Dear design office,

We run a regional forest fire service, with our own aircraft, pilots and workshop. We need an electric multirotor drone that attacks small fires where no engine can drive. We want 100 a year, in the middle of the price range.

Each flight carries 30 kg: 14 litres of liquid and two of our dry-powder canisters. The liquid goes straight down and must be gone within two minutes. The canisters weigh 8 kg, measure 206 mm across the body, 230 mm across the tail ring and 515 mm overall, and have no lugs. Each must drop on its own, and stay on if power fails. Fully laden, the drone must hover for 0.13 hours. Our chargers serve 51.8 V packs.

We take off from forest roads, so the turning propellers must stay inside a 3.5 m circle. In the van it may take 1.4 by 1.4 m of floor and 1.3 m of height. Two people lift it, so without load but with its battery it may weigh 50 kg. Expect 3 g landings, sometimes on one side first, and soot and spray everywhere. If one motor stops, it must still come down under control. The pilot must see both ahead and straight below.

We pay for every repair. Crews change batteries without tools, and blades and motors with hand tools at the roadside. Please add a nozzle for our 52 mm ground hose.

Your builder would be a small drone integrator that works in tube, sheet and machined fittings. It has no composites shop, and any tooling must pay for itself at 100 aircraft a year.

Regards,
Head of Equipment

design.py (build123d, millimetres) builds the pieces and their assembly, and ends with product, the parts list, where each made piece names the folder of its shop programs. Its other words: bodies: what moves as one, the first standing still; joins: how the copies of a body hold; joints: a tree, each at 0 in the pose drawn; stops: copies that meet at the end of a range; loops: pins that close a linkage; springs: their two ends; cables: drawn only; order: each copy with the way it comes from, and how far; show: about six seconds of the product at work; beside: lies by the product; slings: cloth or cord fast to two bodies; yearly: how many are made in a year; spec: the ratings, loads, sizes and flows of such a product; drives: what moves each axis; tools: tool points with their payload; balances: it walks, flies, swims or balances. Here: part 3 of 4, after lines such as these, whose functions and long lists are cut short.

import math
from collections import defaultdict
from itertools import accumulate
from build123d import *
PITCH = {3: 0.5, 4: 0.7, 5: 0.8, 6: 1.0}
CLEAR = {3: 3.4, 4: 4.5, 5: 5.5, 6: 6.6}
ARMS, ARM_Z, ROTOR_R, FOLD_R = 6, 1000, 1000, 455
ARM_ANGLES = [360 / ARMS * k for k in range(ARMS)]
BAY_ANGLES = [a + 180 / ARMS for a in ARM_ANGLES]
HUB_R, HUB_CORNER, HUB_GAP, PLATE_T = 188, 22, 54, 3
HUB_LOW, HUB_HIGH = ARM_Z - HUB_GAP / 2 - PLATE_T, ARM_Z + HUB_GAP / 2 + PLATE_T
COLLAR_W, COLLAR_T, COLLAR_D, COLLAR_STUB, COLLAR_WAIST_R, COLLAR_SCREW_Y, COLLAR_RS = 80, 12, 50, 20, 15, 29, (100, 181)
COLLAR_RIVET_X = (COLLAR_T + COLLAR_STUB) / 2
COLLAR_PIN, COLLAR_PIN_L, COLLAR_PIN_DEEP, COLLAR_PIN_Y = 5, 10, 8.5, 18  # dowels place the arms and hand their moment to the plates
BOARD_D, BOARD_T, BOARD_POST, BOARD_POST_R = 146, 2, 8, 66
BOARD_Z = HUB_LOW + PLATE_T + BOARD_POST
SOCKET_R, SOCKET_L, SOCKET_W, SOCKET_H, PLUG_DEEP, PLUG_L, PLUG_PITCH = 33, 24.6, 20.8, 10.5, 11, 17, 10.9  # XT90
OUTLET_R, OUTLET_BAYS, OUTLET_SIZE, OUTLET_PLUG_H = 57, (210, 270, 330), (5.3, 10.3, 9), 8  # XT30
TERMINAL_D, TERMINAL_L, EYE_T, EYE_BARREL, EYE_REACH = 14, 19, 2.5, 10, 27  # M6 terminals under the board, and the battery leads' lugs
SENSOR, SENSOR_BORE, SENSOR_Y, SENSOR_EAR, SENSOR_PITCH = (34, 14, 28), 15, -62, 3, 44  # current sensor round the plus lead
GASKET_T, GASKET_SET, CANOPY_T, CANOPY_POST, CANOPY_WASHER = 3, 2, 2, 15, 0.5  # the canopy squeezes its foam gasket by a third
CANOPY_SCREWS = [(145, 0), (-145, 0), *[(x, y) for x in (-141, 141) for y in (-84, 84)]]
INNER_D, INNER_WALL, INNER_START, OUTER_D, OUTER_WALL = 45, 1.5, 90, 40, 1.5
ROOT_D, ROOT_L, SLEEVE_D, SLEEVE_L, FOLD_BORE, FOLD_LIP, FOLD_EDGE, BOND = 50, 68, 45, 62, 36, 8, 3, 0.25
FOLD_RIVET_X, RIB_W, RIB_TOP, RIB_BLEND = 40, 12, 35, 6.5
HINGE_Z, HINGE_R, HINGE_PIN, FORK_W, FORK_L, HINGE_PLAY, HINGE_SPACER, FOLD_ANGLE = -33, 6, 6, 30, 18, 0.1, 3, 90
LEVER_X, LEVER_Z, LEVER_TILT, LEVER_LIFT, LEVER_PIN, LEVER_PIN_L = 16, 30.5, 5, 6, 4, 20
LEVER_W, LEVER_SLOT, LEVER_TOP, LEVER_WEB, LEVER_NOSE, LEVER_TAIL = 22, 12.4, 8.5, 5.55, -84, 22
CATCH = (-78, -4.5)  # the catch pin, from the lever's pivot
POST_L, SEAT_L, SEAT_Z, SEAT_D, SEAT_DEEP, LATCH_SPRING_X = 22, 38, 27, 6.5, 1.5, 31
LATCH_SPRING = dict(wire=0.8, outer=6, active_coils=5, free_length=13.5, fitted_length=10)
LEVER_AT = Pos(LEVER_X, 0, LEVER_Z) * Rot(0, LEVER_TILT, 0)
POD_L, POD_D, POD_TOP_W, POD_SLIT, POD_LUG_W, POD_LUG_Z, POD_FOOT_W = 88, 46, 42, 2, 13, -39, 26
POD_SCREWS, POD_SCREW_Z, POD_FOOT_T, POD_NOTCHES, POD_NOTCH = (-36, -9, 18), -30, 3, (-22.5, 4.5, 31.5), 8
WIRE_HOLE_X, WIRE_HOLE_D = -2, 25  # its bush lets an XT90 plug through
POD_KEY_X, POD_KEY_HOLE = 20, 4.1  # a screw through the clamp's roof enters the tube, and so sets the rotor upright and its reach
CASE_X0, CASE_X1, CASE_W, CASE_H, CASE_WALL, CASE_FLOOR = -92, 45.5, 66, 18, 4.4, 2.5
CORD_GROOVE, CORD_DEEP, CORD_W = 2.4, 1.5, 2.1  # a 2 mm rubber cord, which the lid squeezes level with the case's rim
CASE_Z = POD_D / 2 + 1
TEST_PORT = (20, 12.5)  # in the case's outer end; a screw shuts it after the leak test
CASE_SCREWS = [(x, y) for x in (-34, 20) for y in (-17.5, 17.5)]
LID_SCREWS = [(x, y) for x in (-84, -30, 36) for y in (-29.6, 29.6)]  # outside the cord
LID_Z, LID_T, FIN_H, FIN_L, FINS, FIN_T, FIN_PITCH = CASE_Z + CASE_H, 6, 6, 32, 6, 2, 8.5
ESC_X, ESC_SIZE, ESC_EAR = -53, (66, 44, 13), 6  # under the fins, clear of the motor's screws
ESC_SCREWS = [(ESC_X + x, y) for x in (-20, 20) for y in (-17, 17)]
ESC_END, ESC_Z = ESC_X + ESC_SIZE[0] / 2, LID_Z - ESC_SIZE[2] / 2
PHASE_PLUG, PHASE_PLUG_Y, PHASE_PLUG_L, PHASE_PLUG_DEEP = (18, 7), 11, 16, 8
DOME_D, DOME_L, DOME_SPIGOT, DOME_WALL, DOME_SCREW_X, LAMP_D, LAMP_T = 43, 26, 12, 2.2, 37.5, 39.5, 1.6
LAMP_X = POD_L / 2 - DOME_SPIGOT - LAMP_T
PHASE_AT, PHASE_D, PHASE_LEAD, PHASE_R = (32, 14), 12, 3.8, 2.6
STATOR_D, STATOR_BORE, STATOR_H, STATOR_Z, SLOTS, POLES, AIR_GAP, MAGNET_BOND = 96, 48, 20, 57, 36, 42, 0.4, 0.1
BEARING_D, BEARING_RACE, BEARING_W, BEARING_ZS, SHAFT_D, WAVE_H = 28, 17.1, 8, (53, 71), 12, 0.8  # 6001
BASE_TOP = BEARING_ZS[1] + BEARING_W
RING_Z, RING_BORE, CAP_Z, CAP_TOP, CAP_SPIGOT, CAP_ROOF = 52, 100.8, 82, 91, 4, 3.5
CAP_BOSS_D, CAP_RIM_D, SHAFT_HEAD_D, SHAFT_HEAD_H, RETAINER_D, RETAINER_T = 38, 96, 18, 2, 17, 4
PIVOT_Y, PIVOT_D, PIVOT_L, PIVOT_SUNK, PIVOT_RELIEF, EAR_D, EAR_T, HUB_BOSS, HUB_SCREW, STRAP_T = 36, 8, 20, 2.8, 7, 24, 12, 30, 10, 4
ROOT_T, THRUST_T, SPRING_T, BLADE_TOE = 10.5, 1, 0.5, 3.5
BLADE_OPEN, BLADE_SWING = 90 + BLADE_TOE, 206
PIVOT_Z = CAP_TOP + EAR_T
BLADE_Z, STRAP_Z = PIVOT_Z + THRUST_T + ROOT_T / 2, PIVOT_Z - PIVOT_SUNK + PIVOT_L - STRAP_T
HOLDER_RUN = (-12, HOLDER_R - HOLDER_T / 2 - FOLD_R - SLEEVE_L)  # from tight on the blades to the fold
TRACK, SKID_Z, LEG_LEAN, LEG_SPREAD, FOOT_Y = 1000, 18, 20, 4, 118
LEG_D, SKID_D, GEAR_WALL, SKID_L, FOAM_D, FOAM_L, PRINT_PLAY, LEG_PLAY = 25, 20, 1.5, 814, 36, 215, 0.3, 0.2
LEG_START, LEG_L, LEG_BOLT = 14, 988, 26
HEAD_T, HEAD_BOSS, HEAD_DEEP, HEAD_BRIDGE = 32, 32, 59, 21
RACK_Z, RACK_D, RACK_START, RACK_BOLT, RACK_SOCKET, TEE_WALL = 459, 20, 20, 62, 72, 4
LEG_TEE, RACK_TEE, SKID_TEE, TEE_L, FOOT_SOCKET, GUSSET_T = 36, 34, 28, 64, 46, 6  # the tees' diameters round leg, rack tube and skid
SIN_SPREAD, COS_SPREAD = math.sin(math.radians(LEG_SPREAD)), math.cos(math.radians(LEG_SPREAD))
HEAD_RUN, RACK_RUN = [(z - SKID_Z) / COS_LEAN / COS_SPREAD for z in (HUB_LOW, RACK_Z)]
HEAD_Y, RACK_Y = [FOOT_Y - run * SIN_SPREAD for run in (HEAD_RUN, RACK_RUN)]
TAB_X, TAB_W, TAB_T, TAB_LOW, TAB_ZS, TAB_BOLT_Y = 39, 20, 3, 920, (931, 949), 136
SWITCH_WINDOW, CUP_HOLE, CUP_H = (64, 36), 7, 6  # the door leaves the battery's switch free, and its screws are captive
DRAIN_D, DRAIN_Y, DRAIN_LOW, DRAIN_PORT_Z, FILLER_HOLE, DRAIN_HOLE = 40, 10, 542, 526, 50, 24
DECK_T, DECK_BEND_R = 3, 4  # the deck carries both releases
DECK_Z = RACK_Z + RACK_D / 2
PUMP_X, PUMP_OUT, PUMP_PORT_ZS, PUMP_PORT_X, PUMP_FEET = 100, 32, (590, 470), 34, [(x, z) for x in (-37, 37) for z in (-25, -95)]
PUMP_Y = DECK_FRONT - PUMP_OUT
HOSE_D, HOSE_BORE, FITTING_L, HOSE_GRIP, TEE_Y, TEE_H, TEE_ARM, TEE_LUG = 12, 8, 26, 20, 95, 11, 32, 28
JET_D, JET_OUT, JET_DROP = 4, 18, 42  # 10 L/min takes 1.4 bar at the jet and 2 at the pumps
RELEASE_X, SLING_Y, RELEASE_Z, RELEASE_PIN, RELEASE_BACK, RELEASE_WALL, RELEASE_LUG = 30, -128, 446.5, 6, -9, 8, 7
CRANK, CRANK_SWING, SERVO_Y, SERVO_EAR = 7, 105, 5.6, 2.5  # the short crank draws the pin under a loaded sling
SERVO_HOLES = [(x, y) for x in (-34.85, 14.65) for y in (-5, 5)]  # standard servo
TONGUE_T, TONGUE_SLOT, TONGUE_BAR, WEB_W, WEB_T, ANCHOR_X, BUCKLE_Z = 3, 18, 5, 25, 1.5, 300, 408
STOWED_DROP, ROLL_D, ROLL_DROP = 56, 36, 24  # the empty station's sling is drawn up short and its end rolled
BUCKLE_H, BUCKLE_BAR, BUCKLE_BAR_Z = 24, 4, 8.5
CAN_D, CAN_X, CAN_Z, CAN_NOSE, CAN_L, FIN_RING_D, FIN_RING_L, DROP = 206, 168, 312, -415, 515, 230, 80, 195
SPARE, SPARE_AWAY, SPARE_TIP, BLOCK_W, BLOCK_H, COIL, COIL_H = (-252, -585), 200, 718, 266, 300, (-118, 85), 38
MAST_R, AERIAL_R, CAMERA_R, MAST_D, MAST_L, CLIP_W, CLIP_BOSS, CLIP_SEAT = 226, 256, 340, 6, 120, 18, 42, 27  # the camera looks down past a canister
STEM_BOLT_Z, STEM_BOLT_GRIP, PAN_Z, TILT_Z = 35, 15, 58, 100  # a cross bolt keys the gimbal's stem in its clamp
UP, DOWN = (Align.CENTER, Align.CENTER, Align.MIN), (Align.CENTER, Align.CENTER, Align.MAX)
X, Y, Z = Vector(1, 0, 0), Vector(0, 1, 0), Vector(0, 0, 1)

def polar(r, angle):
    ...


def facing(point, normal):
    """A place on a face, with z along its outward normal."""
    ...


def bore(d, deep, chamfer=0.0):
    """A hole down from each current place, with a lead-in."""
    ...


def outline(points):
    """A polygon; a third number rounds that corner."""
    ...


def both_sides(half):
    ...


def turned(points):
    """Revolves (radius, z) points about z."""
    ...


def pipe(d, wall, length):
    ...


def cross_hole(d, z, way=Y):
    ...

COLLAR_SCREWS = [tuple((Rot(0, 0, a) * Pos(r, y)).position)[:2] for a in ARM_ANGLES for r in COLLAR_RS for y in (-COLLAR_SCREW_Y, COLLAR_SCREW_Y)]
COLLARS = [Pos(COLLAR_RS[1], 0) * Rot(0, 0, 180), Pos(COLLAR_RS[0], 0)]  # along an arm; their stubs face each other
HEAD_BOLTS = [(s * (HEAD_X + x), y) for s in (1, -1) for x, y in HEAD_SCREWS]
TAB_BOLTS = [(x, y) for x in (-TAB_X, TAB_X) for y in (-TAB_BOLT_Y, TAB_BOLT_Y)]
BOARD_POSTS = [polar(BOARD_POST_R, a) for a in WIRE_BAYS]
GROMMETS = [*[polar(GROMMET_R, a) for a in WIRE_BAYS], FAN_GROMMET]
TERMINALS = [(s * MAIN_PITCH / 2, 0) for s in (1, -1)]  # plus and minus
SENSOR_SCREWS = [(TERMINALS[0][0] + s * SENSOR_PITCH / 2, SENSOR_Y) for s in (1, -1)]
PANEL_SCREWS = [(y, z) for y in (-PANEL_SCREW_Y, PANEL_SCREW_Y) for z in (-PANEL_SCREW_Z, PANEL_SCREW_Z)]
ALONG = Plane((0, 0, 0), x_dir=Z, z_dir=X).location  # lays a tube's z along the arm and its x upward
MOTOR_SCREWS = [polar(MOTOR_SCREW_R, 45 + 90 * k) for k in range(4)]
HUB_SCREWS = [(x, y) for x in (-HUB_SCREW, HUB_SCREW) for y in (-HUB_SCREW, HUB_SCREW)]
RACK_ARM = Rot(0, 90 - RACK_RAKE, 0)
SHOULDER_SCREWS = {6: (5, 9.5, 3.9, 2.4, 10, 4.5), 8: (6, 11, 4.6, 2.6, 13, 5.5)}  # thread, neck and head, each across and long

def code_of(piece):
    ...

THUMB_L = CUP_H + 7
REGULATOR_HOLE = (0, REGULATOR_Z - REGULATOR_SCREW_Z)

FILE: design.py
def make_jet_nozzle():
    """Its stem lies along y and plugs into the tee, whose mouth is the origin; the jet points down."""
    with BuildPart() as p:
        with Locations(facing((0, -HOSE_GRIP, 0), Y)):
            Cylinder(HOSE_D / 2, HOSE_GRIP + JET_OUT, align=UP)
        with Locations((0, JET_OUT, 10)):
            Cylinder(10, JET_DROP, align=DOWN)
        with Locations((0, JET_OUT, -JET_DROP)):
            Cone(5, 8, 10, align=UP)
        with Locations((0, JET_OUT, HOSE_BORE / 2 + 1)):
            bore(HOSE_BORE + 2, JET_DROP - 2)
            bore(JET_D, 2 * JET_DROP)
        with Locations(facing((0, -HOSE_GRIP, 0), -Y)):
            bore(HOSE_BORE, HOSE_GRIP + JET_OUT)
    return p.part


def make_pump():
    """The ports lie on x, the head points up and the feet toward +y."""
    with BuildPart() as p:
        with Locations((0, 0, -46)):
            Cylinder(26, 64, align=DOWN)
        fillet(p.edges().group_by(Axis.Z)[0], 5)
        with Locations((0, 0, -38)):
            Cylinder(28, 8, align=DOWN)
        with Locations((0, 0, -110)):
            Cylinder(8, 3, align=DOWN)
        head = both_sides([(25, -38), (23, 20, 4), (19, 26), (19, 40, 6)])
        extrude(Plane.XZ * outline(head), amount=24, both=True)
        with Locations([facing((x, -24, z), -Y) for x, z in ((0, 32), (-18, 2), (18, 2), (-19, -31), (19, -31))]):
            Cylinder(3.2, 2.2, align=UP)  # the head's five screws
        with Locations([facing((x, -24, 4), -Y) for x in (-7.5, 7.5)]):
            Cylinder(5.5, 4, align=UP)
        with Locations(facing((0, -24, -16), -Y)):
            Cylinder(12, 5, align=UP)
        with Locations(facing((0, 0, 0), X)):
            Cylinder(10, 2 * PUMP_PORT_X)
        with Locations((0, PUMP_OUT, -60)):
            Box(30, 12, 70, align=(Align.CENTER, Align.MAX, Align.CENTER))
        with BuildSketch(Plane.XZ.offset(-PUMP_OUT)):
            with Locations([(0, z) for _, z in PUMP_FEET[:2]]):
                SlotCenterToCenter(2 * PUMP_FEET[-1][0], 14)
            with Locations(PUMP_FEET):
                Circle(CLEAR[4] / 2, mode=Mode.SUBTRACT)
        extrude(amount=5)
        with Locations([facing((s * PUMP_PORT_X, 0, 0), s * X) for s in (1, -1)]):
            bore(13.16, 9)  # G1/4
            bore(HOSE_BORE, PUMP_PORT_X)
        with Locations((0, 0, -50)):
            bore(37, 54)  # the armature's room
        with Locations((0, 0, -24)):
            bore(6.1, 89)
    return p.part


def make_pump_armature():
    with BuildPart() as p:
        turned([(0, -24), (3, -24), (3, -54), (18, -54), (18, -90), (8, -90), (8, -101), (3, -101), (3, -112), (0, -112)])
    return p.part


def make_hose_fitting():
    with BuildPart() as p:
        turned([(4, -7), (5.8, -7), (6.58, -6.2), (6.58, 0), (9.9, 0), (9.9, 22), (9.3, 23), (7, 23), (7, 24), (8, 24), (8, FITTING_L), (HOSE_D / 2, FITTING_L),
                (HOSE_D / 2, FITTING_L - HOSE_GRIP),
                (4, FITTING_L - HOSE_GRIP)])
        with BuildSketch():
            RegularPolygon(10, 6, major_radius=False)
            Circle(8, mode=Mode.SUBTRACT)
        extrude(amount=5.5)
    return p.part


PORT = PUMP_PORT_X + FITTING_L
HOSES = {  # from a mouth and the way out of it, through points, to a mouth and the way into it
    "Left suction hose": ((PUMP_X - PORT, PUMP_Y, PUMP_PORT_ZS[0]), -X,
                          [(-60, -251, 596), (-150, -243, 590), (-218, -180, 550), (-212, -50, 530), (-130, 6, 526)], (-TEE_ARM - 8, DRAIN_Y, DRAIN_PORT_Z), X),
    "Right suction hose": ((PORT - PUMP_X, PUMP_Y, PUMP_PORT_ZS[1]), X, [(45, -254, 460), (125, -250, 447), (174, -196, 472), (178, -100, 514), (130, -6, 526)],
                           (TEE_ARM + 8, DRAIN_Y, DRAIN_PORT_Z), -X),
    "Right delivery hose": ((PUMP_X + PORT, PUMP_Y, PUMP_PORT_ZS[0]), X, [(232, -226, 578), (268, -140, 540), (240, 0, 500), (140, 88, 486)],
                            (TEE_ARM, TEE_Y, DECK_Z + DECK_T + TEE_H), -X),
    "Left delivery hose": ((-PUMP_X - PORT, PUMP_Y, PUMP_PORT_ZS[1]), -X, [(-218, -215, 474), (-222, -110, 490), (-192, 20, 492), (-120, 90, 485)],
                           (-TEE_ARM, TEE_Y, DECK_Z + DECK_T + TEE_H), X)}


def make_hose(piece):
    start, out, points, end, into = HOSES[piece]
    points = [Vector(start) + out * 3, *map(Vector, points), Vector(end) - into * 3]
    runs = [0, *accumulate((b - a).length for a, b in zip(points, points[1:]))]
    with BuildPart() as p:
        with BuildSketch(Plane(points[0], z_dir=out)):
            Circle(HOSE_D / 2)
            Circle(HOSE_BORE / 2, mode=Mode.SUBTRACT)
        sweep(path=Edge.make_spline(points, [out, into], parameters=runs, scale=False))
        with Locations(facing(points[0], -out), facing(points[-1], into)):
            pipe(HOSE_D, (HOSE_D - HOSE_BORE) / 2, HOSE_GRIP + 3)
    return p.part


def make_hose_coil():
    with BuildPart() as p:
        turned([(30, 0), (104, 0, 2), (104, COIL_H - 6, 4), (88, COIL_H - 4), (86, COIL_H - 2), (68, COIL_H - 2), (66, COIL_H), (30, COIL_H)])
    return p.part


def make_servo_case():
    with BuildPart() as p:
        with Locations((-10.1, 0, 10)):
            Box(40.4, 20, 36.7, align=DOWN)
        with BuildSketch():
            with Locations((-10.1, 0)):
                RectangleRounded(54.5, 20, 1.6)
            with Locations(SERVO_HOLES):
                Circle(1.7, mode=Mode.SUBTRACT)
        extrude(amount=SERVO_EAR)
        with Locations((0, 0, 10)):
            Cylinder(6.5, 1.6, align=UP)
        with Locations((0, 0, 11.6)):
            bore(6.3, 2)
    return p.part


def make_servo_output():
    """Spline, metal horn and steel crank pin; the horn points along -y at mid-stroke."""
    with BuildPart() as p:
        turned([(0, 9.6), (2.95, 9.6), (2.95, 12.1), (4.2, 12.1), (4.2, 16.6), (2.7, 16.6), (2.7, 18), (0, 18)])
        with BuildSketch(Plane.XY.offset(14.6)):
            with Locations((0, -CRANK / 2)):
                SlotCenterToCenter(CRANK, 7, rotation=90)
        extrude(amount=2)
        with Locations((0, -CRANK, 16.6)):
            Cylinder(1.5, 6, align=UP)
    return p.part


def make_canister():
    """Nose at the origin, tail toward -z."""
    r = CAN_D / 2
    with BuildPart() as p:
        turned([(0, 0), (16, 0, 22), (r, -98, 70), (r, -146, 3), (r - 4, -152, 3), (r - 4, -160, 3), (r, -166, 3), (r, -182, 3), (r - 1.5, -188, 3),
                (r, -200, 3), (r, -360, 3),
                (r - 2, -366, 3), (r - 2, -425, 50), (34, -425, 4), (34, -CAN_L + FIN_RING_L), (0, -CAN_L + FIN_RING_L)])
    return p.part


def make_canister_tail():
    with BuildPart() as p:
        with Locations((0, 0, -CAN_L)):
            pipe(FIN_RING_D, 2.5, FIN_RING_L)
            Cylinder(34, FIN_RING_L, align=UP)
            with PolarLocations(FIN_RING_D / 4, 4, 45):
                Box(FIN_RING_D / 2 - 2, 3, FIN_RING_L, align=UP)
    return p.part


def make_canister_block():
    with BuildPart() as p:
        Box(BLOCK_W, BLOCK_W, BLOCK_H, align=UP)
        with Locations((0, 0, BLOCK_H)):
            bore(FIN_RING_D + 8, BLOCK_H - SPARE_TIP + CAN_L)
    return p.part


def touch(x, z, side):
    """The angle at which a strap from (x, z) meets the canister."""
    return math.degrees(math.atan2(z - CAN_Z, x - CAN_X) + side * math.acos((CAN_D + WEB_T) / 2 / math.hypot(x - CAN_X, z - CAN_Z)))


def strap_eye():
    """The webbing's turn round a bar of the buckle."""
    with BuildSketch() as s:
        RectangleRounded(BUCKLE_BAR + 2 * WEB_T, BUCKLE_BAR + 2 * WEB_T, 1)
        Rectangle(BUCKLE_BAR, BUCKLE_BAR, mode=Mode.SUBTRACT)
    return Plane.YZ * s.sketch


def make_sling():
    """From the tongue, under the canister and with a quarter twist up to the buckle."""
    bar = RELEASE_Z - TONGUE_SLOT - 2
    top = (RELEASE_X + 0.8, bar - TONGUE_BAR - 0.7)
    first, last = touch(*top, 1), touch(ANCHOR_X, BUCKLE_Z, -1)
    on = lambda angle, r: (CAN_X + polar(r, angle)[0], CAN_Z + polar(r, angle)[1])
    inner, outer = CAN_D / 2, CAN_D / 2 + WEB_T
    dx, dz = polar(WEB_T / 2, first)
    with BuildPart() as p:
        with BuildSketch(Plane.XZ.offset(-SLING_Y)):
            with BuildLine():
                ThreePointArc(on(first, inner), on(270, inner), on(last, inner))
                ThreePointArc(on(first, outer), on(270, outer), on(last, outer))
                Line(on(last, inner), on(last, outer))
                Polyline(on(first, inner), (top[0] - dx, top[1] - dz), (top[0] + dx, top[1] + dz), on(first, outer))
            make_face()
            with Locations((RELEASE_X, bar - TONGUE_BAR / 2)):  # sewn round the tongue's bar
                RectangleRounded(TONGUE_T + 2 * WEB_T, TONGUE_BAR + 2 * WEB_T, 1)
                Rectangle(TONGUE_T, TONGUE_BAR, mode=Mode.SUBTRACT)
        extrude(amount=WEB_W / 2, both=True)
        a, b = Vector(on(last, inner + WEB_T / 2)[0], SLING_Y, on(last, inner + WEB_T / 2)[1]), Vector(ANCHOR_X, -RACK_Y, BUCKLE_Z - BUCKLE_H / 2 + 0.5)
        rise, bands = Vector(-math.sin(math.radians(last)), 0, math.cos(math.radians(last))), []
        for f, twist in ((0, 0), (0.15, 0), (0.35, 8), (0.55, 35), (0.75, 70), (1, 90)):
            way = (rise * (1 - f) + Z * f).normalized()
            at = a + (b - a) * f + Y * ((b.Y - a.Y) * (f * f * (3 - 2 * f) - f))
            bands.append(Plane(at, x_dir=Y, z_dir=way).location * Rot(0, 0, twist) * outline(both_sides([(WEB_W / 2, -WEB_T / 2), (WEB_W / 2, WEB_T / 2)])))
        loft(bands, ruled=True)
        extrude(Pos(ANCHOR_X, -RACK_Y, BUCKLE_Z - BUCKLE_BAR_Z) * strap_eye(), amount=WEB_W / 2, both=True)
    return p.part


def make_sling_anchor():
    """Sewn round the rack tee's socket and the buckle's upper bar."""
    with BuildPart() as p:
        with BuildSketch(Plane.YZ):
            Circle(RACK_TEE / 2 + WEB_T)
            Rectangle(2 * WEB_T, RACK_Z - BUCKLE_Z - BUCKLE_H / 2 + 0.5, align=(Align.CENTER, Align.MAX))
            Circle(RACK_TEE / 2, mode=Mode.SUBTRACT)
        extrude(amount=WEB_W / 2, both=True)
        extrude(Pos(0, 0, BUCKLE_Z + BUCKLE_BAR_Z - RACK_Z) * strap_eye(), amount=WEB_W / 2, both=True)
    return p.part


def make_sling_tail():
    with BuildPart() as p:
        extrude(Plane.XZ * outline([(-WEB_W / 2, 0), (WEB_W / 2, 0), (WEB_W / 2 + 16, -158), (16 - WEB_W / 2, -160)]), amount=WEB_T)
    return p.part


def make_stowed_sling():
    """From its buckle, the origin, down to the tongue."""
    eye = -BUCKLE_BAR_Z - BUCKLE_BAR / 2
    with BuildPart() as p:
        with BuildSketch(Plane.YZ):
            with Locations((0, eye)):
                Rectangle(WEB_T, STOWED_DROP + eye - TONGUE_BAR / 2, align=(Align.CENTER, Align.MAX))
            with Locations((0, -STOWED_DROP)):
                RectangleRounded(TONGUE_T + 2 * WEB_T, TONGUE_BAR + 2 * WEB_T, 1)
                Rectangle(TONGUE_T, TONGUE_BAR, mode=Mode.SUBTRACT)
        extrude(amount=WEB_W / 2, both=True)
        extrude(Pos(0, 0, -BUCKLE_BAR_Z) * strap_eye(), amount=WEB_W / 2, both=True)
    return p.part


def make_sling_roll():
    """The stowed sling's free end hangs from the origin, rolled up."""
    with BuildPart() as p:
        with BuildSketch(Plane.YZ):
            Rectangle(WEB_T, ROLL_DROP, align=(Align.MIN, Align.MAX))
            with Locations((ROLL_D / 2, -ROLL_DROP)):
                Circle(ROLL_D / 2)
                Circle(2, mode=Mode.SUBTRACT)
        extrude(amount=WEB_W / 2, both=True)
    return p.part


def make_sling_buckle():
    with BuildPart() as p:
        Box(WEB_W + 8, 12, BUCKLE_H)
        fillet(p.edges().filter_by(Axis.X), 2)
        Box(WEB_W + 1, 12, BUCKLE_H, mode=Mode.SUBTRACT)
        with Locations((0, 0, -BUCKLE_BAR_Z), (0, 0, BUCKLE_BAR_Z)):
            Box(WEB_W + 1, BUCKLE_BAR, BUCKLE_BAR)
        with Locations(facing((0, -1, -1), X)):
            Cylinder(4, WEB_W + 1)  # the cam bites on the webbing
    return p.part


def make_satellite_antenna():
    with BuildPart() as p:
        turned([(MAST_D / 2 + 0.05, -10), (5, -10), (6, -2), (14, 3), (29, 3, 2), (29, 17, 6), (0, 19), (0, 0), (MAST_D / 2 + 0.05, 0)])
    return p.part


def make_radio_aerial():
    with BuildPart() as p:
        turned([(0, 0), (MAST_D / 2, 0), (MAST_D / 2, CLIP_BOSS - CLIP_SEAT), (5.5, CLIP_BOSS - CLIP_SEAT), (5.5, 42), (4, 48), (3.5, 166, 2), (0, 166)])
    return p.part


def make_gimbal_base():
    """Hangs toward +z from its stem: two plates with four rubber balls between them, and the pan motor's stator."""
    stem = CLIP_BOSS - CLIP_SEAT
    with BuildPart() as p:
        turned([(0, 0), (MAST_D / 2, 0), (MAST_D / 2, stem), (8, stem), (8, 35), (28, 35), (28, 37), (0, 37)])
        turned([(0, 44), (28, 44), (28, 47), (14, 47), (14, PAN_Z), (3.05, PAN_Z), (3.05, 50), (0, 50)])
        with Locations((0, 0, 40.5)), PolarLocations(21, 4, 45):
            Sphere(4.8)
        cross_hole(CLEAR[3], STEM_BOLT_Z - CLIP_SEAT)
    return p.part


def make_gimbal_yoke():
    with BuildPart() as p:
        turned([(0, 50.1), (3, 50.1), (3, PAN_Z + 0.1), (14, PAN_Z + 0.1), (14, 68, 2), (0, 68)])
        fork = outline(both_sides([(30, 67, 8), (30, TILT_Z), (24, TILT_Z), (24, 74, 3)]))
        extrude(Plane.XZ * fork, amount=7, both=True)
        with Locations([facing((s * 24, 0, TILT_Z), X * s) for s in (1, -1)]):
            Cylinder(12, 6, align=UP)
        with Locations(facing((0, 0, TILT_Z), X)):
            Cylinder(3.05, 56, mode=Mode.SUBTRACT)
    return p.part


def make_camera():
    """Looks along -y."""
    with BuildPart() as p:
        with Locations(facing((0, 0, TILT_Z), X)):
            Cylinder(19, 46)
            Cylinder(3, 55.8)
        with Locations(facing((0, 0, TILT_Z), -Y)):
            Cylinder(11, 26, align=UP)
        with Locations(facing((0, -26, TILT_Z), -Y)):
            bore(15, 2)
    return p.part


# ================================================================ pieces
BLACK, BRIGHT, POWDER = "black anodised", "aluminium", "black paint"
AL, HARD_AL, SHEET_AL, STAINLESS = "aluminium 6061-T6", "aluminium 7075-T6", "aluminium 5052-H32", "stainless steel 304"

MADE = {
    "Bottom plate": (AL, BLACK), "Top plate": (AL, BLACK), "Controller plate": (AL, BLACK), "Tube collar": (AL, BLACK), "Side panel": (SHEET_AL, BLACK),
    "Canopy": ("ASA", "#1b4478 plastic"), "Canopy gasket": ("foam", "black rubber"), "Distribution board": ("FR4", "green plastic"),
    "Inner tube": (AL, BLACK), "Outer tube": (HARD_AL, BLACK), "Fold root": (HARD_AL, BLACK), "Fold sleeve": (HARD_AL, BLACK), "Latch lever": (HARD_AL, BLACK),
    "Latch spring": (STAINLESS, "stainless steel"), "Blade holder": ("foam", "black rubber"), "Accessory clamp": ("PA12", "black plastic"),
    "Clamp cap": ("PA12", "black plastic"), "Mast": (HARD_AL, BLACK),
    "Pod clamp": (AL, BLACK), "Controller case": (AL, BLACK), "Controller lid": (AL, BLACK), "Motor base": (AL, BLACK), "Motor cap": (AL, BLACK),
    "Flux ring": ("mild steel S235", POWDER), "Motor shaft": ("stainless steel 420", "stainless steel"),
    "Shaft retainer": ("stainless steel 303", "stainless steel"),
    "Blade hub": (HARD_AL, BLACK), "Blade strap": (HARD_AL, BLACK), "Lamp dome": ("PC", "clear"), "Lamp board": ("FR4", "white plastic"),
    "Leg": (HARD_AL, BLACK), "Skid": (HARD_AL, BLACK), "Rack tube": (HARD_AL, BLACK), "Skid sleeve": ("foam", "black rubber"), "Leg head": (AL, BLACK),
    "Skid tee": ("PA12", "black plastic"), "Rack tee": ("PA12", "black plastic"), "Sway pad": ("PA12", "black plastic"),
    "Box front": (SHEET_AL, POWDER), "Box back": (SHEET_AL, POWDER), "Box side": (SHEET_AL, POWDER), "Looped box side": (SHEET_AL, POWDER),
    "Strap loop": (SHEET_AL, POWDER),
    "Box tab": (STAINLESS, "stainless steel"), "Box floor": (SHEET_AL, BLACK), "Battery rail": (SHEET_AL, BRIGHT), "Battery stop": (SHEET_AL, BRIGHT),
    "Battery door": (SHEET_AL, POWDER), "Door pad": ("foam", "black rubber"), "Tank": ("HDPE", "#ecebe6 plastic"), "Tank strap": (STAINLESS, "stainless steel"),
    "Strap plate": (AL, BLACK), "Rack deck": (SHEET_AL, BLACK), "Rack beam": (AL, BLACK), "Release body": (AL, BLACK),
    "Release spool": ("stainless steel 303", "stainless steel"),
    "Release spring": (STAINLESS, "stainless steel"), "Sling tongue": (STAINLESS, "stainless steel"), "Nozzle": (AL, BRIGHT),
    "Draw plate": (AL, BLACK), "Saddle bar": (AL, BLACK)}
SMALL_SCREW, SHORT_SCREW, DECK_SCREW, FRAME_SCREW, MOTOR_SCREW, SHAFT_SCREW, LID_SCREW, POD_SCREW, BEAM_SCREW, PROPELLER_SCREW, SET_SCREW = [
    f"{screw}, thread lock" for screw in (
        "Button screw M3x6", "Button screw M4x8", "Button screw M4x10", "Cap screw M5x12", "Countersunk screw M4x12", "Countersunk screw M5x12",
        "Cap screw M3x22", "Cap screw M4x14", "Cap screw M4x30", "Cap screw M4x35", "Set screw M3x5")]
COVER_SCREW = "Button screw M3x6, nylon patch"  # liquid thread lock would crack the canopy and the lamp domes
REGULATOR_SCREW, ESC_SCREW, TERMINAL_SCREW = "Button screw M3x8, thread lock", "Button screw M3x10, thread lock", "Cap screw M6x12, thread lock"
STANDARD = {
    ESC_SCREW: "ISO7380 M3x10", TERMINAL_SCREW: "ISO4762 M6x12", "Cap screw M3x20": "ISO4762 M3x20", "Cap screw M4x45": "ISO4762 M4x45",
    "Cap screw M6x35": "ISO4762 M6x35", "Lock nut M6": "ISO7040 M6", "Collar pin": "ISO2338 5x10", REGULATOR_SCREW: "ISO7380 M3x8",
    COVER_SCREW: "ISO7380 M3x6", SMALL_SCREW: "ISO7380 M3x6", SHORT_SCREW: "ISO7380 M4x8", DECK_SCREW: "ISO7380 M4x10", "Button screw M3x12": "ISO7380 M3x12",
    "Button screw M4x35": "ISO7380 M4x35", LID_SCREW: "ISO4762 M3x22", POD_SCREW: "ISO4762 M4x14", BEAM_SCREW: "ISO4762 M4x30",
    PROPELLER_SCREW: "ISO4762 M4x35",
    "Cap screw M4x16": "ISO4762 M4x16", "Cap screw M4x20": "ISO4762 M4x20", "Cap screw M4x35": "ISO4762 M4x35", "Cap screw M4x40": "ISO4762 M4x40",
    FRAME_SCREW: "ISO4762 M5x12", "Cap screw M5x16": "ISO4762 M5x16", MOTOR_SCREW: "ISO10642 M4x12", SHAFT_SCREW: "ISO10642 M5x12", SET_SCREW: "ISO4026 M3x5",
    "Lock nut M3": "ISO10511 M3", "Lock nut M4": "ISO10511 M4", "Lock nut M5": "ISO7040 M5", "Clinch nut": "CLINCH M4", "Rail stud": "STUD M4x10",
    "Socket stud": "STUD M4x20", "Release pin": "ISO2338 6x70", "Friction washer": "DIN137 M8", "Sealing washer": "NYLON M3",
    "Bearing outer ring": "BEARING 6001", "Bearing inner ring": "BEARING 6001"}


def thread(male, d, pitch, start, end):
    return {"male": male, "d": d, "pitch": pitch, "from": list(start), "to": list(end)}


def bought(name, material, finish, grams, **more):
    return {"bought": name, "material": material, "finish": finish, "grams": grams, **more}


def shoulder_screw(name, d, finish, grams):
    m, thread_l, _, neck_l, *_ = SHOULDER_SCREWS[d]
    return bought(name, "alloy steel 12.9", finish, grams, threads=[thread(True, m, PITCH[m], (0, 0, -neck_l), (0, 0, -thread_l))])


STATOR = "wound stator 96 x 20, 36 slots, 100 rpm/V, 14 cells, 150 A peak"
FAN, PUMP = "80 mm axial fan with brushless motor, 12 V 2 W", "diaphragm pump with motor, 12 V 60 W, 5 L/min, 7 bar, G1/4"
SERVO = "standard digital servo with potentiometer, metal gears and crank, 7.4 V, 2 N m"
STRAP, CANISTER = "cam buckle strap with sewn ends, 25 mm polyester webbing, 2.5 kN", "dry-powder extinguishing canister, 8 kg"
GIMBAL = "camera gimbal with two brushless motors, encoders and dampers, 12 V 3 W"
CAPTIVE, FLOAT_MOUNT = "press-in captive panel screw M4, knurled head 16", "rubber isolating bush with a flanged steel sleeve, M4, 11 mm hole"
FILLER_CAP, DRAIN_CAP = "vented tank cap with seal, 84 x 6 buttress", "tank outlet cap with seal, filter and two 12 mm push-in ports, 44 x 6 buttress"
BOUGHT = {
    "Tube rivet": bought("black blind rivet 3.2 x 8, dome head", "aluminium", "black paint", 0.4, set=True),
    "Box rivet": bought("black blind rivet 3.2 x 6, dome head", "aluminium", "black paint", 0.35, set=True),
    **{f"{use} standoff": bought(f"hexagon standoff M3 x {length}, female-female, 5.5 across flats, brass", "brass", "brass", round(0.176 * length, 1),
                                 threads=[thread(False, 3, PITCH[3], (0, 0, z), (0, 0, length / 2)) for z in (0, length)]) for use,
       length in (("Board", BOARD_POST), ("Canopy", CANOPY_POST))},
    "Pivot screw": shoulder_screw("shoulder screw 8 x 20, M6, ISO 7379, 12.9, zinc flake, thread pre-coated to DIN 267-27", PIVOT_D, "zinc steel", 15.1),
    "Hinge screw": shoulder_screw("shoulder screw 6 x 30, M5, ISO 7379, 12.9", HINGE_PIN, "blackened steel", 10.3),
    "Hinge spacer": bought("round spacer M5 x 3, bore 5.3, outside 10, stainless", STAINLESS, "stainless steel", 1.3),
    "Latch pin": bought("hardened dowel pin 4 m6 x 20, martensitic stainless C1, ISO 8734", "stainless steel 420, hardened, 50 HRC", "stainless steel", 2),
    "Thrust washer": bought("plastic washer M8, 8.4 x 16 x 1, thin, nylon", "PA6", "white plastic", 0.17),
    "Preload washer": bought("wave spring washer 12 x 18 x 0.2, for 12 mm shaft, 25 N", "spring steel", "bright steel", 0.22, flexible=True),
    "Thumb screw": bought(CAPTIVE, "stainless steel 303", "stainless steel", 6.4, threads=[thread(True, 4, PITCH[4], (0, 0, -CUP_H), (0, 0, -THUMB_L))]),
    "Screw cup": bought(CAPTIVE, "aluminium", "aluminium", 1.1),
    "Float bush": bought(FLOAT_MOUNT, "rubber EPDM", "black rubber", 0.9), "Float sleeve": bought(FLOAT_MOUNT, "mild steel", "zinc steel", 2),
    "Saddle trim": bought("rubber edge trim for 5 mm plate, 96 long", "rubber EPDM", "black rubber", 5),
    "Phase seal": bought("sealing insert for three 3.8 mm leads, 12 mm hole", "silicone", "black rubber", 0.7),
    "Lid cord": bought("endless rubber cord, 2 mm thick, 370 long", "rubber EPDM", "black rubber", 1.4),
    "Heat pad": bought("self-adhesive heat-conducting pad 50 x 26 x 1, 3 W/m K", "silicone", "white rubber", 3),
    "Grommet": bought("push-in grommet with a tapered lip, 16 mm hole, 12 mm bore", "rubber", "black rubber", 1.1, flexible=True),
    "Terminal grommet": bought("push-in grommet with a tapered lip, 18 mm hole, 13.5 mm bore", "rubber", "black rubber", 1.3, flexible=True),
    "Deck grommet": bought("push-in grommet with a tapered lip, 12 mm hole, 8 mm bore, for 3 mm sheet", "rubber", "black rubber", 1, flexible=True),
    "Lead bush": bought("flanged cable grommet, 25 mm hole, 22 mm bore", "rubber", "black rubber", 1.5),
    "Skid plug": bought("tube end plug for tube 20 x 1.5", "rubber", "black rubber", 1.8),
    "Cable tie": bought("UV-stable cable tie, 4.8 wide", "PA6", "black plastic", 1.45),
    "Stator core": bought(STATOR, "electrical steel M270-35A", "dark grey paint", 450), "Stator winding": bought(STATOR, "copper", "copper", 230),
    "Rotor magnets": bought("arc magnets N45SH, 42 poles, 20 long, for a 96 x 20 stator", "neodymium", "nickel", 80),
    "Anticlockwise blade": bought("folding propeller blade 36 x 19 inch, CCW", "carbon-filled nylon", "#2b2b2d plastic", 105),
    "Clockwise blade": bought("folding propeller blade 36 x 19 inch, CW", "carbon-filled nylon", "#2b2b2d plastic", 105),
    "Speed controller": bought("potted sensorless FOC speed controller, 14 cells, 80 A, 150 A peak, metal base, with 12 V lamp output", "epoxy",
                               "dark grey plastic", 130),
    "Phase plug": bought("keyed three-pole bullet connector, 6 mm contacts, 150 A peak", "PA6", "#e8b416 plastic", 9),
    "Current sensor": bought("Hall-effect current sensor, 600 A, 15 mm aperture, 5 V", "PBT-GF30", "black plastic", 32),
    "Main terminal": bought("solder-in power terminal, M6, 300 A", "brass", "tin", 21,
                            threads=[thread(False, 6, PITCH[6], (0, 0, -TERMINAL_L), (0, 0, 12 - TERMINAL_L))]),
    "Cable lug": bought("tubular crimp lug M6 for flexible 25 mm2 cable", "copper", "tin", 10),
    "Flight controller": bought("flight controller with gyroscopes, accelerometers and barometer, 5 V 3 W", "aluminium", "dark grey paint", 90),
    "Receiver": bought("radio receiver with telemetry and video link, 12 V 4 W", "ABS", "black plastic", 40),
    "CAN hub": bought("CAN and Ethernet hub module, 12 V 1 W", "ABS", "dark grey plastic", 22),
    "Power module": bought("power module 20-100 V to 12 V 3 A and 5 V 3 A", "aluminium", "dark grey paint", 45),
    "Pump regulator": bought("pump regulator 20-100 V to 12 V 8 A, 16 A peak, pulse input", "aluminium", "black paint", 60,
                             threads=[thread(False, 3, PITCH[3], (*REGULATOR_HOLE, 0), (*REGULATOR_HOLE, 6))]),
    "Servo supply": bought("servo regulator 20-100 V to 7.4 V 8 A", "aluminium", "black paint", 30),
    "Motor socket": bought("XT90PW board connector, 90 A peak", "PA6", "#e8b416 plastic", 9),
    "Motor plug": bought("XT90 cable connector, 90 A peak", "PA6", "#e8b416 plastic", 8),
    "Outlet socket": bought("XT30UPB board connector, 15 A", "PA6", "#e8b416 plastic", 1),
    "Outlet plug": bought("XT30U cable connector, 15 A", "PA6", "#e8b416 plastic", 1),
    "Battery": bought("smart lithium battery pack in a hard case, 14S 51.8 V 28 Ah, 20C cells, 300 A lasting, 560 A for 10 s, "
                      "with protection board on CAN, thermistor and switch", "ABS", "dark grey plastic", 10000),
    "Battery socket": bought("anti-spark blind-mate battery connector with CAN contacts, 100 V, 300 A lasting, 600 A for 10 s", "PA6", "black plastic", 110),
    "Fan frame": bought(FAN, "PBT-GF30", "black plastic", 43.5), "Fan impeller": bought(FAN, "PBT-GF30", "#c0281e plastic", 30),
    "Fan guard": bought("wire finger guard for an 80 mm fan", "mild steel", "chrome", 14),
    "Tank cap": bought(FILLER_CAP, "PP", "black plastic", 90), "Cap seal": bought(FILLER_CAP, "rubber EPDM", "black rubber", 7),
    "Outlet cap": bought(DRAIN_CAP, "PP", "black plastic", 43), "Outlet seal": bought(DRAIN_CAP, "rubber EPDM", "black rubber", 2),
    "Delivery tee": bought("push-in tee with foot, 12 mm tube, 10 bar", "acetal (POM)", "black plastic", 28),
    "Jet nozzle": bought("plug-in elbow jet nozzle with anti-drip valve, 12 mm stem, 4 mm jet, 10 bar", "acetal (POM)", "black plastic", 20),
    "Pump": bought(PUMP, "PA6-GF30", "black plastic", 420,
                   threads=[thread(False, 13.16, 1.337, (s * PUMP_PORT_X, 0, 0), (s * (PUMP_PORT_X - 9), 0, 0)) for s in (1, -1)]),
    "Pump armature": bought(PUMP, "electrical steel M270-35A", "copper", 180),
    "Hose fitting": bought("push-in pneumatic fitting G1/4, 12 mm tube, straight, 10 bar", "brass", "brass", 40,
                           threads=[thread(True, 13.16, 1.337, (0, 0, 0), (0, 0, -7))]),
    **{hose: bought("polyurethane hose 12 x 8, 10 bar", "TPU", "clear", 50, flexible=True, tube=HOSE_D) for hose in HOSES},
    "Hose coil": bought("flat fire hose, coiled", "fabric", "#e6dcc6 plastic", 600, prop=True),
    "Servo case": bought(SERVO, "PA6-GF30", "black plastic", 56), "Servo output": bought(SERVO, "aluminium", "aluminium", 4),
    "Canister": bought(CANISTER, "HDPE", "#e8431a plastic", 7700, prop=True), "Canister tail": bought(CANISTER, "HDPE", "black plastic", 300, prop=True),
    "Canister block": bought("foam stand for a canister", "polystyrene", "white plastic", 400, prop=True),
    **{piece: bought(STRAP, "fabric", "black fabric", grams, flexible=True)
       for piece, grams in (("Sling", 22), ("Sling anchor", 6), ("Sling tail", 6), ("Stowed sling", 4), ("Sling roll", 24))},
    "Sling buckle": bought(STRAP, "zinc", "black paint", 30),
    "Satellite antenna": bought("GNSS antenna with compass, CAN, 1 W", "ABS", "#d8d8d4 plastic", 45),
    "Radio aerial": bought("whip aerial 2.4 GHz", "TPE", "black plastic", 18),
    **{piece: bought(GIMBAL, "ABS", "black plastic", grams) for piece, grams in (("Gimbal base", 50), ("Gimbal yoke", 45), ("Camera", 55))}}
PIECES = {**{name: {"folder": name.lower().replace(" ", "_"), "material": material, "finish": finish} for name, (material, finish) in MADE.items()},
          **{name: {"bought": code, **({"finish": "stainless steel"} if ("screw" in name or "pin" in name) and name != SHORT_SCREW else {})} for name,
             code in STANDARD.items()}, **BOUGHT}
PIECES["Tank strap"]["flexible"] = True


# ================================================================ assembly
PLACES, BODIES = defaultdict(list), defaultdict(list, frame=[])
JOINS, JOINTS, STOPS, LOOPS, SPRINGS, DRIVES, CABLES, SLINGS = ([] for _ in range(8))
HERE, OVER = Location(), Rot(180, 0, 0)
ARM_AT = [Rot(0, 0, a) * Pos(0, 0, ARM_Z) for a in ARM_ANGLES]


def spot(at, x=0.0, y=0.0, z=0.0):
    return [round(v, 3) + 0.0 for v in (at * Pos(x, y, z)).position]


def heading(at, way=Z):
    return [round(v, 6) + 0.0 for v in (at * Pos(way)).position - at.position]


def one(piece, at, body="frame"):
    """Adds a copy and gives its name."""
    PLACES[piece].append(at)
    BODIES[body].append(f"{piece}-{len(PLACES[piece])}")
    return BODIES[body][-1]


def join(how, first, *others):
    JOINS.extend([first, other, how] for other in others)


def put(names, way=None, travel=0, **more):
    step = {"put": [names] if isinstance(names, str) else names, **more}
    return step if way is None else {**step, "from": list(way), "travel": travel}


def unit(name, steps, way=None, travel=0, **more):
    """Built aside, then brought in as one."""
    return [{"group": name, "steps": steps}, put("@" + name, way, travel, **more)]


def fit(piece, places, travel, body="frame", way=Z, to=None, how="press"):
    """Copies that each come in along their own axis, those of one direction together."""
    sets = defaultdict(list)
    for at in places:
        name = one(piece, at, body)
        sets[tuple(heading(at, way))].append(name)
        if to:
            join(how, to, name)
    return [put(names, direction, travel) for direction, names in sets.items()]


def screws(piece, places, body="frame"):
    return fit(piece, places, code_of(piece)[2] + 2, body)


def bolts(piece, places, grip):
    return screws(piece, places) + fit(f"Lock nut M{code_of(piece)[1]:.0f}", [at * Pos(0, 0, -grip) * OVER for at in places], code_of(piece)[2] - grip + 1)


def hinge(name, on, at, axis, **more):
    JOINTS.append({"name": name, "type": "hinge", "on": on, "moves": name, "at": spot(at), "axis": heading(at, axis), **more})


def slide(name, on, at, axis, span, **more):
    JOINTS.append({"name": name, "type": "slide", "on": on, "moves": name, "at": spot(at), "axis": heading(at, axis), "range": span, **more})


def build_bottom():
    plate = one("Bottom plate", Pos(0, 0, HUB_LOW))
    steps = [put(plate), *fit("Grommet", [Pos(x, y, HUB_LOW + PLATE_T) for x, y in GROMMETS], 8, to=plate, how="snap")]
    steps += fit("Terminal grommet", [Pos(x, y, HUB_LOW + PLATE_T) for x, y in TERMINALS], 8, to=plate, how="snap")
    steps += fit("Current sensor", [Pos(TERMINALS[0][0], SENSOR_Y, HUB_LOW)], 10, way=-Z)
    steps += screws(SMALL_SCREW, [Pos(x, y, HUB_LOW - SENSOR_EAR) * OVER for x, y in SENSOR_SCREWS])
    steps += fit("Leg head", [side * Pos(0, 0, HEAD_RUN * COS_SPREAD) for side in SIDES], 40, way=-Z)
    steps += screws(FRAME_SCREW, [Pos(x, y, HUB_LOW + PLATE_T) for x, y in HEAD_BOLTS])
    steps += fit("Box tab", [Rot(0, 0, turn) * Pos(x, 0) for turn in (0, 180) for x in (-TAB_X, TAB_X)], 20, way=-Z)
    steps += bolts("Cap screw M5x16", [Pos(x, y, HUB_LOW - TAB_T) * OVER for x, y in TAB_BOLTS], TAB_T + PLATE_T)
    steps += fit("Board standoff", [Pos(x, y, HUB_LOW + PLATE_T) for x, y in BOARD_POSTS], 10)
    steps += screws(SMALL_SCREW, [Pos(x, y, HUB_LOW) * OVER for x, y in BOARD_POSTS])
    board = one("Distribution board", Pos(0, 0, BOARD_Z))
    steps += unit("distribution", [put(board), *fit("Motor socket", SOCKETS, 15, to=board, how="solder"),
                                   *fit("Outlet socket", OUTLETS, 15, to=board, how="solder"),
                                   *fit("Main terminal", [Pos(x, y, BOARD_Z) for x, y in TERMINALS], 8, way=-Z, to=board, how="solder")], Z, 30)
    return steps + screws(SMALL_SCREW, [Pos(x, y, BOARD_Z + BOARD_T) for x, y in BOARD_POSTS])


SOCKETS = [Rot(0, 0, a) * Pos(SOCKET_R, 0, BOARD_Z + BOARD_T) for a in ARM_ANGLES]
OUTLETS = [Rot(0, 0, a) * Pos(OUTLET_R, 0, BOARD_Z + BOARD_T) * Rot(0, 0, 90) for a in OUTLET_BAYS]
SIDES = [Rot(0, 0, turn) * Pos(TRACK / 2, 0, SKID_Z) * Rot(0, -LEG_LEAN, 0) for turn in (0, 180)]
FEET = [side * Rot(0, 0, turn) * Pos(0, FOOT_Y) for side, turns in zip(SIDES, ((180, 0), (0, 180)))
        for turn in turns]  # right front and rear, left front and rear
LEGS = [foot * Rot(LEG_SPREAD, 0, 0) for foot in FEET]
RACK_TEES = [Plane(spot(leg, z=RACK_RUN), x_dir=inward - up * inward.dot(up), z_dir=up).location for leg, inward in zip(LEGS, (-X, -X, X, X))
             for up in [Vector(heading(leg))]]


def build_gear():
    steps = []
    for k in (0, 1):
        right, left = RACK_TEES[k], RACK_TEES[k + 2]
        tube = one("Rack tube", right * RACK_ARM * Pos(0, 0, RACK_START))
        rack = [put(tube)]
        if k:
            rack += [step for s in (-1, 1) for step in fit("Sway pad", [Pos(s * CAN_X, RACK_Y, RACK_Z)], 180, way=X * s, to=tube, how="glue")]
        for tee in (right, left):
            rack += [put(one("Rack tee", tee), heading(tee * RACK_ARM, -Z), RACK_SOCKET),
                     *bolts("Cap screw M4x45", [tee * RACK_ARM * facing((0, RACK_TEE / 2 + 0.5, RACK_BOLT), Y)], RACK_TEE + 1)]
        steps += fit("Leg", [LEGS[k] * Pos(0, 0, LEG_START)], HEAD_DEEP, way=-Z)
        steps += unit(f"rack {k + 1}", rack, heading(right, -Z), RACK_RUN + 40)
        steps += fit("Leg", [LEGS[k + 2] * Pos(0, 0, LEG_START)], LEG_L - RACK_RUN + 60, way=-Z)
        steps += bolts("Cap screw M4x45", [tee * facing((0, LEG_TEE / 2 + 0.5, 0), Y) for tee in (right, left)], LEG_TEE + 1)
    outward = [X if heading(foot, X)[2] > 0 else -X for foot in FEET]
    steps += bolts("Cap screw M4x40", [leg * facing(out * (HEAD_T / 2) + Z * (LEG_START + LEG_L - LEG_BOLT), out) for leg, out in zip(LEGS, outward)], HEAD_T)
    for foot, leg, out in zip(FEET, LEGS, outward):
        steps += [put(one("Skid tee", foot), heading(leg, -Z), 50),
                  *bolts("Cap screw M4x45", [leg * facing(out * (LEG_TEE / 2 + 0.5) + Z * (LEG_START + LEG_BOLT), out)], LEG_TEE + 1)]
    for side in SIDES:
        skid = one("Skid", side * Plane((0, -SKID_L / 2, 0), x_dir=X, z_dir=Y).location)
        ends = [side * facing(way * (SKID_L / 2), way) for way in (Y, -Y)]
        steps += [put(skid, Y, SKID_L), *fit("Skid sleeve", [end * Pos(0, 0, -FOAM_L - 2) for end in ends], FOAM_L + 5, to=skid, how="glue"),
                  *fit("Skid plug", ends, 15, to=skid)]
    return steps + bolts("Cap screw M4x35", [foot * facing(out * (SKID_TEE / 2 + 0.5), out) for foot, out in zip(FEET, outward)], SKID_TEE + 1)


def build_motor(k, pod, hand):
    arm, rotor = f"fold {k}", f"rotor {k}"
    cap, shaft, ring, magnets = [one(piece, pod, rotor) for piece in ("Motor cap", "Motor shaft", "Flux ring", "Rotor magnets")]
    base, core, winding = [one(piece, pod, arm) for piece in ("Motor base", "Stator core", "Stator winding")]
    join("press", cap, shaft)
    join("glue", ring, cap, magnets)
    join("glue", base, core)
    steps = [put(base), put([core, winding], Z, 40)]
    for z, way in zip(BEARING_ZS, (-Z, Z)):
        rings = [one("Bearing outer ring", pod * Pos(0, 0, z), arm), one("Bearing inner ring", pod * Pos(0, 0, z), rotor)]
        join("press", base, rings[0])
        join("glue", shaft, rings[1])  # retaining compound, which sets with the preload on
        steps.append(put(rings, way, 20))
    steps += fit("Preload washer", [pod * Pos(0, 0, BASE_TOP)], 10, rotor)
    # The bell is balanced with putty on its rim before it goes in
    steps += unit(f"bell {k}", [put(cap), put(shaft, Z, 45), put(ring, -Z, 40), put(magnets, -Z, 40)], Z, 45)
    retainer = pod * Pos(0, 0, BEARING_ZS[0] - RETAINER_T) * OVER
    steps += fit("Shaft retainer", [retainer], 12, rotor) + screws(SHAFT_SCREW, [retainer], rotor)
    lid = one("Controller lid", pod * Pos(0, 0, LID_Z), arm)
    steps += [put(lid, -Z, 20), *screws(MOTOR_SCREW, [pod * Pos(x, y, LID_Z) * OVER for x, y in MOTOR_SCREWS], arm)]
    steps += fit("Phase seal", [pod * Pos(*PHASE_AT, LID_Z)], 10, arm, way=-Z, to=lid)
    steps += fit("Heat pad", [pod * Pos(ESC_X, 0, LID_Z)], 10, arm, way=-Z, to=lid, how="glue")
    controller = one("Speed controller", pod * Pos(0, 0, LID_Z), arm)  # seats on the lid's metal round the pad
    steps += [put(controller, -Z, 15), *screws(ESC_SCREW, [pod * Pos(x, y, LID_Z - ESC_EAR) * OVER for x, y in ESC_SCREWS], arm),
              *fit("Phase plug", [pod * Pos(ESC_END, PHASE_PLUG_Y, ESC_Z)], PHASE_PLUG_DEEP + 2, arm, way=X, to=controller)]
    hinge(rotor, arm, pod * Pos(0, 0, STATOR_Z), Z * hand, after={f"holder {k}": HOLDER_RUN[1]})
    DRIVES.append({"joint": rotor, "by": [core, magnets], "rated": 6, "peak": 12, "speed": 24000})
    return steps


def build_propeller(k, pod, hand):
    rotor, sides = f"rotor {k}", (-hand, hand)
    steps = fit("Blade hub", [pod * Pos(0, 0, CAP_TOP)], 20, rotor)
    pivots = [pod * Pos(0, s * PIVOT_Y, PIVOT_Z) for s in sides]
    steps += fit("Thrust washer", pivots, 20, rotor)
    for s, pivot, letter in zip(sides, pivots, "ab"):
        name = f"blade {k}{letter}"
        blade_copy = one("Anticlockwise blade" if hand > 0 else "Clockwise blade", pivot * Pos(0, 0, BLADE_Z - PIVOT_Z) * Rot(0, 0, 180 + s * BLADE_TOE), name)
        washer = one("Thrust washer", pivot * Pos(0, 0, THRUST_T + ROOT_T), rotor)
        steps += [put(blade_copy, Z, 40), put(washer, Z, 10), *fit("Friction washer", [pivot * Pos(0, 0, 2 * THRUST_T + ROOT_T)], 10, rotor)]
        hinge(name, rotor, pivot, Z * -s, range=[0, BLADE_SWING], after={f"holder {k}": HOLDER_RUN[1]}, holds_by=[washer, blade_copy])
    steps += fit("Blade strap", [pod * Pos(0, 0, STRAP_Z)], 10, rotor)
    steps += screws(PROPELLER_SCREW, [pod * Pos(x, y, STRAP_Z + STRAP_T) for x, y in HUB_SCREWS], rotor)
    return steps + fit("Pivot screw", [pivot * Pos(0, 0, -PIVOT_SUNK) for pivot in pivots], 34, rotor)


def build_arm(k, at, hand):
    """The fold's inner half belongs to the frame, the rest swings with the outer tube."""
    arm, latch, fold, pod, out = f"fold {k}", f"latch {k}", at * Pos(FOLD_R, 0), at * Pos(ROTOR_R, 0), heading(at, X)
    inner, root = one("Inner tube", at * Pos(INNER_START, 0) * ALONG), one("Fold root", fold)
    outer, sleeve, clamp = one("Outer tube", fold * Pos(FOLD_LIP, 0) * ALONG, arm), one("Fold sleeve", fold, arm), one("Pod clamp", pod, arm)
    join("glue", inner, root)
    join("glue", outer, sleeve)
    lamp, dome = one("Lamp board", pod * Pos(LAMP_X, 0) * ACROSS, arm), one("Lamp dome", pod * Pos(POD_L / 2, 0) * ACROSS, arm)
    join("clamp", clamp, outer)
    join("glue", dome, lamp)
    limb = [put(outer), put(sleeve, heading(at, -X), SLEEVE_L),
            *fit("Tube rivet", [fold * facing((FOLD_RIVET_X, s * SLEEVE_D / 2, 0), Y * s) for s in (1, -1)], 10, arm, to=outer, how="stake"),
            put(clamp, out, POD_L), *fit("Controller case", [pod * Pos(0, 0, CASE_Z)], 20, arm),
            *screws(DECK_SCREW, [pod * Pos(POD_KEY_X, 0, CASE_Z + CASE_FLOOR)], arm),
            *screws(POD_SCREW, [pod * facing((x, POD_LUG_W / 2, POD_SCREW_Z), Y) for x in POD_SCREWS], arm),
            *screws(SHORT_SCREW, [pod * Pos(x, y, CASE_Z + CASE_FLOOR) for x, y in CASE_SCREWS], arm),
            *fit("Lead bush", [pod * Pos(WIRE_HOLE_X, 0, CASE_Z + CASE_FLOOR)], 12, arm, to=clamp),
            *fit("Lid cord", [pod * Pos(0, 0, LID_Z - CORD_DEEP)], 10, arm),
            *unit(f"motor {k}", build_motor(k, pod, hand), Z, 30), *screws(LID_SCREW, [pod * Pos(x, y, CASE_Z) * OVER for x, y in LID_SCREWS], arm),
            *screws(SMALL_SCREW, [pod * Pos(0, 0, CASE_Z) * facing((CASE_X1, *TEST_PORT), X)], arm),
            *unit(f"lamp {k}", [put(dome), put(lamp, heading(at, -X), 5)], out, 20),
            *screws(COVER_SCREW, [pod * facing((DOME_SCREW_X, s * POD_D / 2, 0), Y * s) for s in (1, -1)], arm)]
    steps = [put(inner), put(root, out, ROOT_L)]
    steps += fit("Tube rivet", [fold * facing((-FOLD_RIVET_X, s * ROOT_D / 2, 0), Y * s) for s in (1, -1)], 10, to=inner, how="stake")
    for place in [at * collar for collar in COLLARS]:
        collar = one("Tube collar", place)
        join("glue", inner, collar)
        steps.append(put(collar, heading(at, -X), 110))
        steps += fit("Tube rivet", [place * facing((COLLAR_RIVET_X, s * COLLAR_D / 2, 0), Y * s) for s in (1, -1)], 10, to=inner, how="stake")
        steps += fit("Collar pin", [place * facing((0, COLLAR_PIN_Y, s * (HUB_GAP / 2 + PLATE_T - COLLAR_PIN_L)), Z * s) for s in (1, -1)], 10, to=collar)
    steps += unit(f"outer arm {k}", limb, out, 30)
    shoulder = fold * facing((0, -FORK_W / 2, HINGE_Z), Y)
    steps += fit("Hinge screw", [shoulder], FORK_W + 12) + fit("Hinge spacer", [shoulder * OVER], 12)
    steps += fit("Lock nut M5", [shoulder * OVER * Pos(0, 0, HINGE_SPACER)], 8)
    spring, lever = one("Latch spring", fold * Pos(LATCH_SPRING_X, 0, SEAT_Z - SEAT_DEEP), arm), one("Latch lever", fold * LEVER_AT, latch)
    catch, pivot = [one("Latch pin", fold * LEVER_AT * facing((x, -LEVER_PIN_L / 2, z), Y), latch) for x, z in (CATCH, (0, 0))]
    join("glue", lever, catch, pivot)
    steps += [put(spring, Z, 15), *unit(f"lever {k}", [put(lever), put(catch, heading(at, Y), LEVER_W + 2)], Z, 25), put(pivot, heading(at, Y), LEVER_W + 2)]
    hinge(arm, "frame", fold * Pos(0, 0, HINGE_Z), Y, range=[0, FOLD_ANGLE], after={latch: LEVER_LIFT}, holds_by=[catch, root])
    hinge(latch, arm, fold * LEVER_AT, Y, range=[0, LEVER_LIFT])
    STOPS.extend([{"joint": arm, "at": FOLD_ANGLE, "between": [sleeve, root]}, {"joint": latch, "at": 0, "between": [catch, root]},
                  {"joint": latch, "at": LEVER_LIFT, "between": [lever, sleeve]}])
    SPRINGS.append({"copy": spring, "from": [arm, spot(fold, LATCH_SPRING_X, 0, SEAT_Z - SEAT_DEEP)],
                    "to": [latch, spot(fold, LATCH_SPRING_X, 0, SEAT_Z - SEAT_DEEP + LATCH_SPRING["fitted_length"])]})
    return steps


ACROSS = Plane((0, 0, 0), x_dir=Y, z_dir=X).location  # lays a piece's z along the arm and its y upward
MAST_AT, AERIAL_AT, CAMERA_AT = Pos(MAST_R, 0, ARM_Z), Pos(AERIAL_R, 0, ARM_Z) * Rot(0, 180, 0), Pos(-CAMERA_R, 0, ARM_Z) * Rot(0, 180, 0)
HANDS = [(-1) ** k for k in range(ARMS)]


def build_hub():
    steps = []
    for k, (at, hand) in enumerate(zip(ARM_AT, HANDS), 1):
        steps += unit(f"arm {k}", build_arm(k, at, hand), Z, 80)
        steps += fit("Motor plug", [SOCKETS[k - 1] * Pos(SOCKET_L, 0, SOCKET_H / 2)], PLUG_DEEP + 2, way=X, to=f"Motor socket-{k}")
    steps += screws(FRAME_SCREW, [Pos(x, y, HUB_LOW) * OVER for x, y in COLLAR_SCREWS])
    for k, at in enumerate(OUTLETS, 1):
        steps += fit("Outlet plug", [at * Pos(0, 0, OUTLET_SIZE[2])], 8, to=f"Outlet socket-{k}")
    deck = [put(one("Top plate", Pos(0, 0, HUB_HIGH - PLATE_T))), *fit("Canopy standoff", [Pos(x, y, HUB_HIGH) for x, y in CANOPY_SCREWS], 10),
            *screws(SMALL_SCREW, [Pos(x, y, HUB_HIGH - PLATE_T) * OVER for x, y in CANOPY_SCREWS])]
    steps += unit("top deck", deck, Z, 40) + screws(FRAME_SCREW, [Pos(x, y, HUB_HIGH) for x, y in COLLAR_SCREWS])
    steps += fit("Side panel", [Rot(0, 0, a) * Pos(0, 0, ARM_Z) for a in BAY_ANGLES], 25, way=X)
    return steps + screws(SMALL_SCREW, [at * facing((HUB_R, y, z), X) for at in ARM_AT for y, z in PANEL_SCREWS])
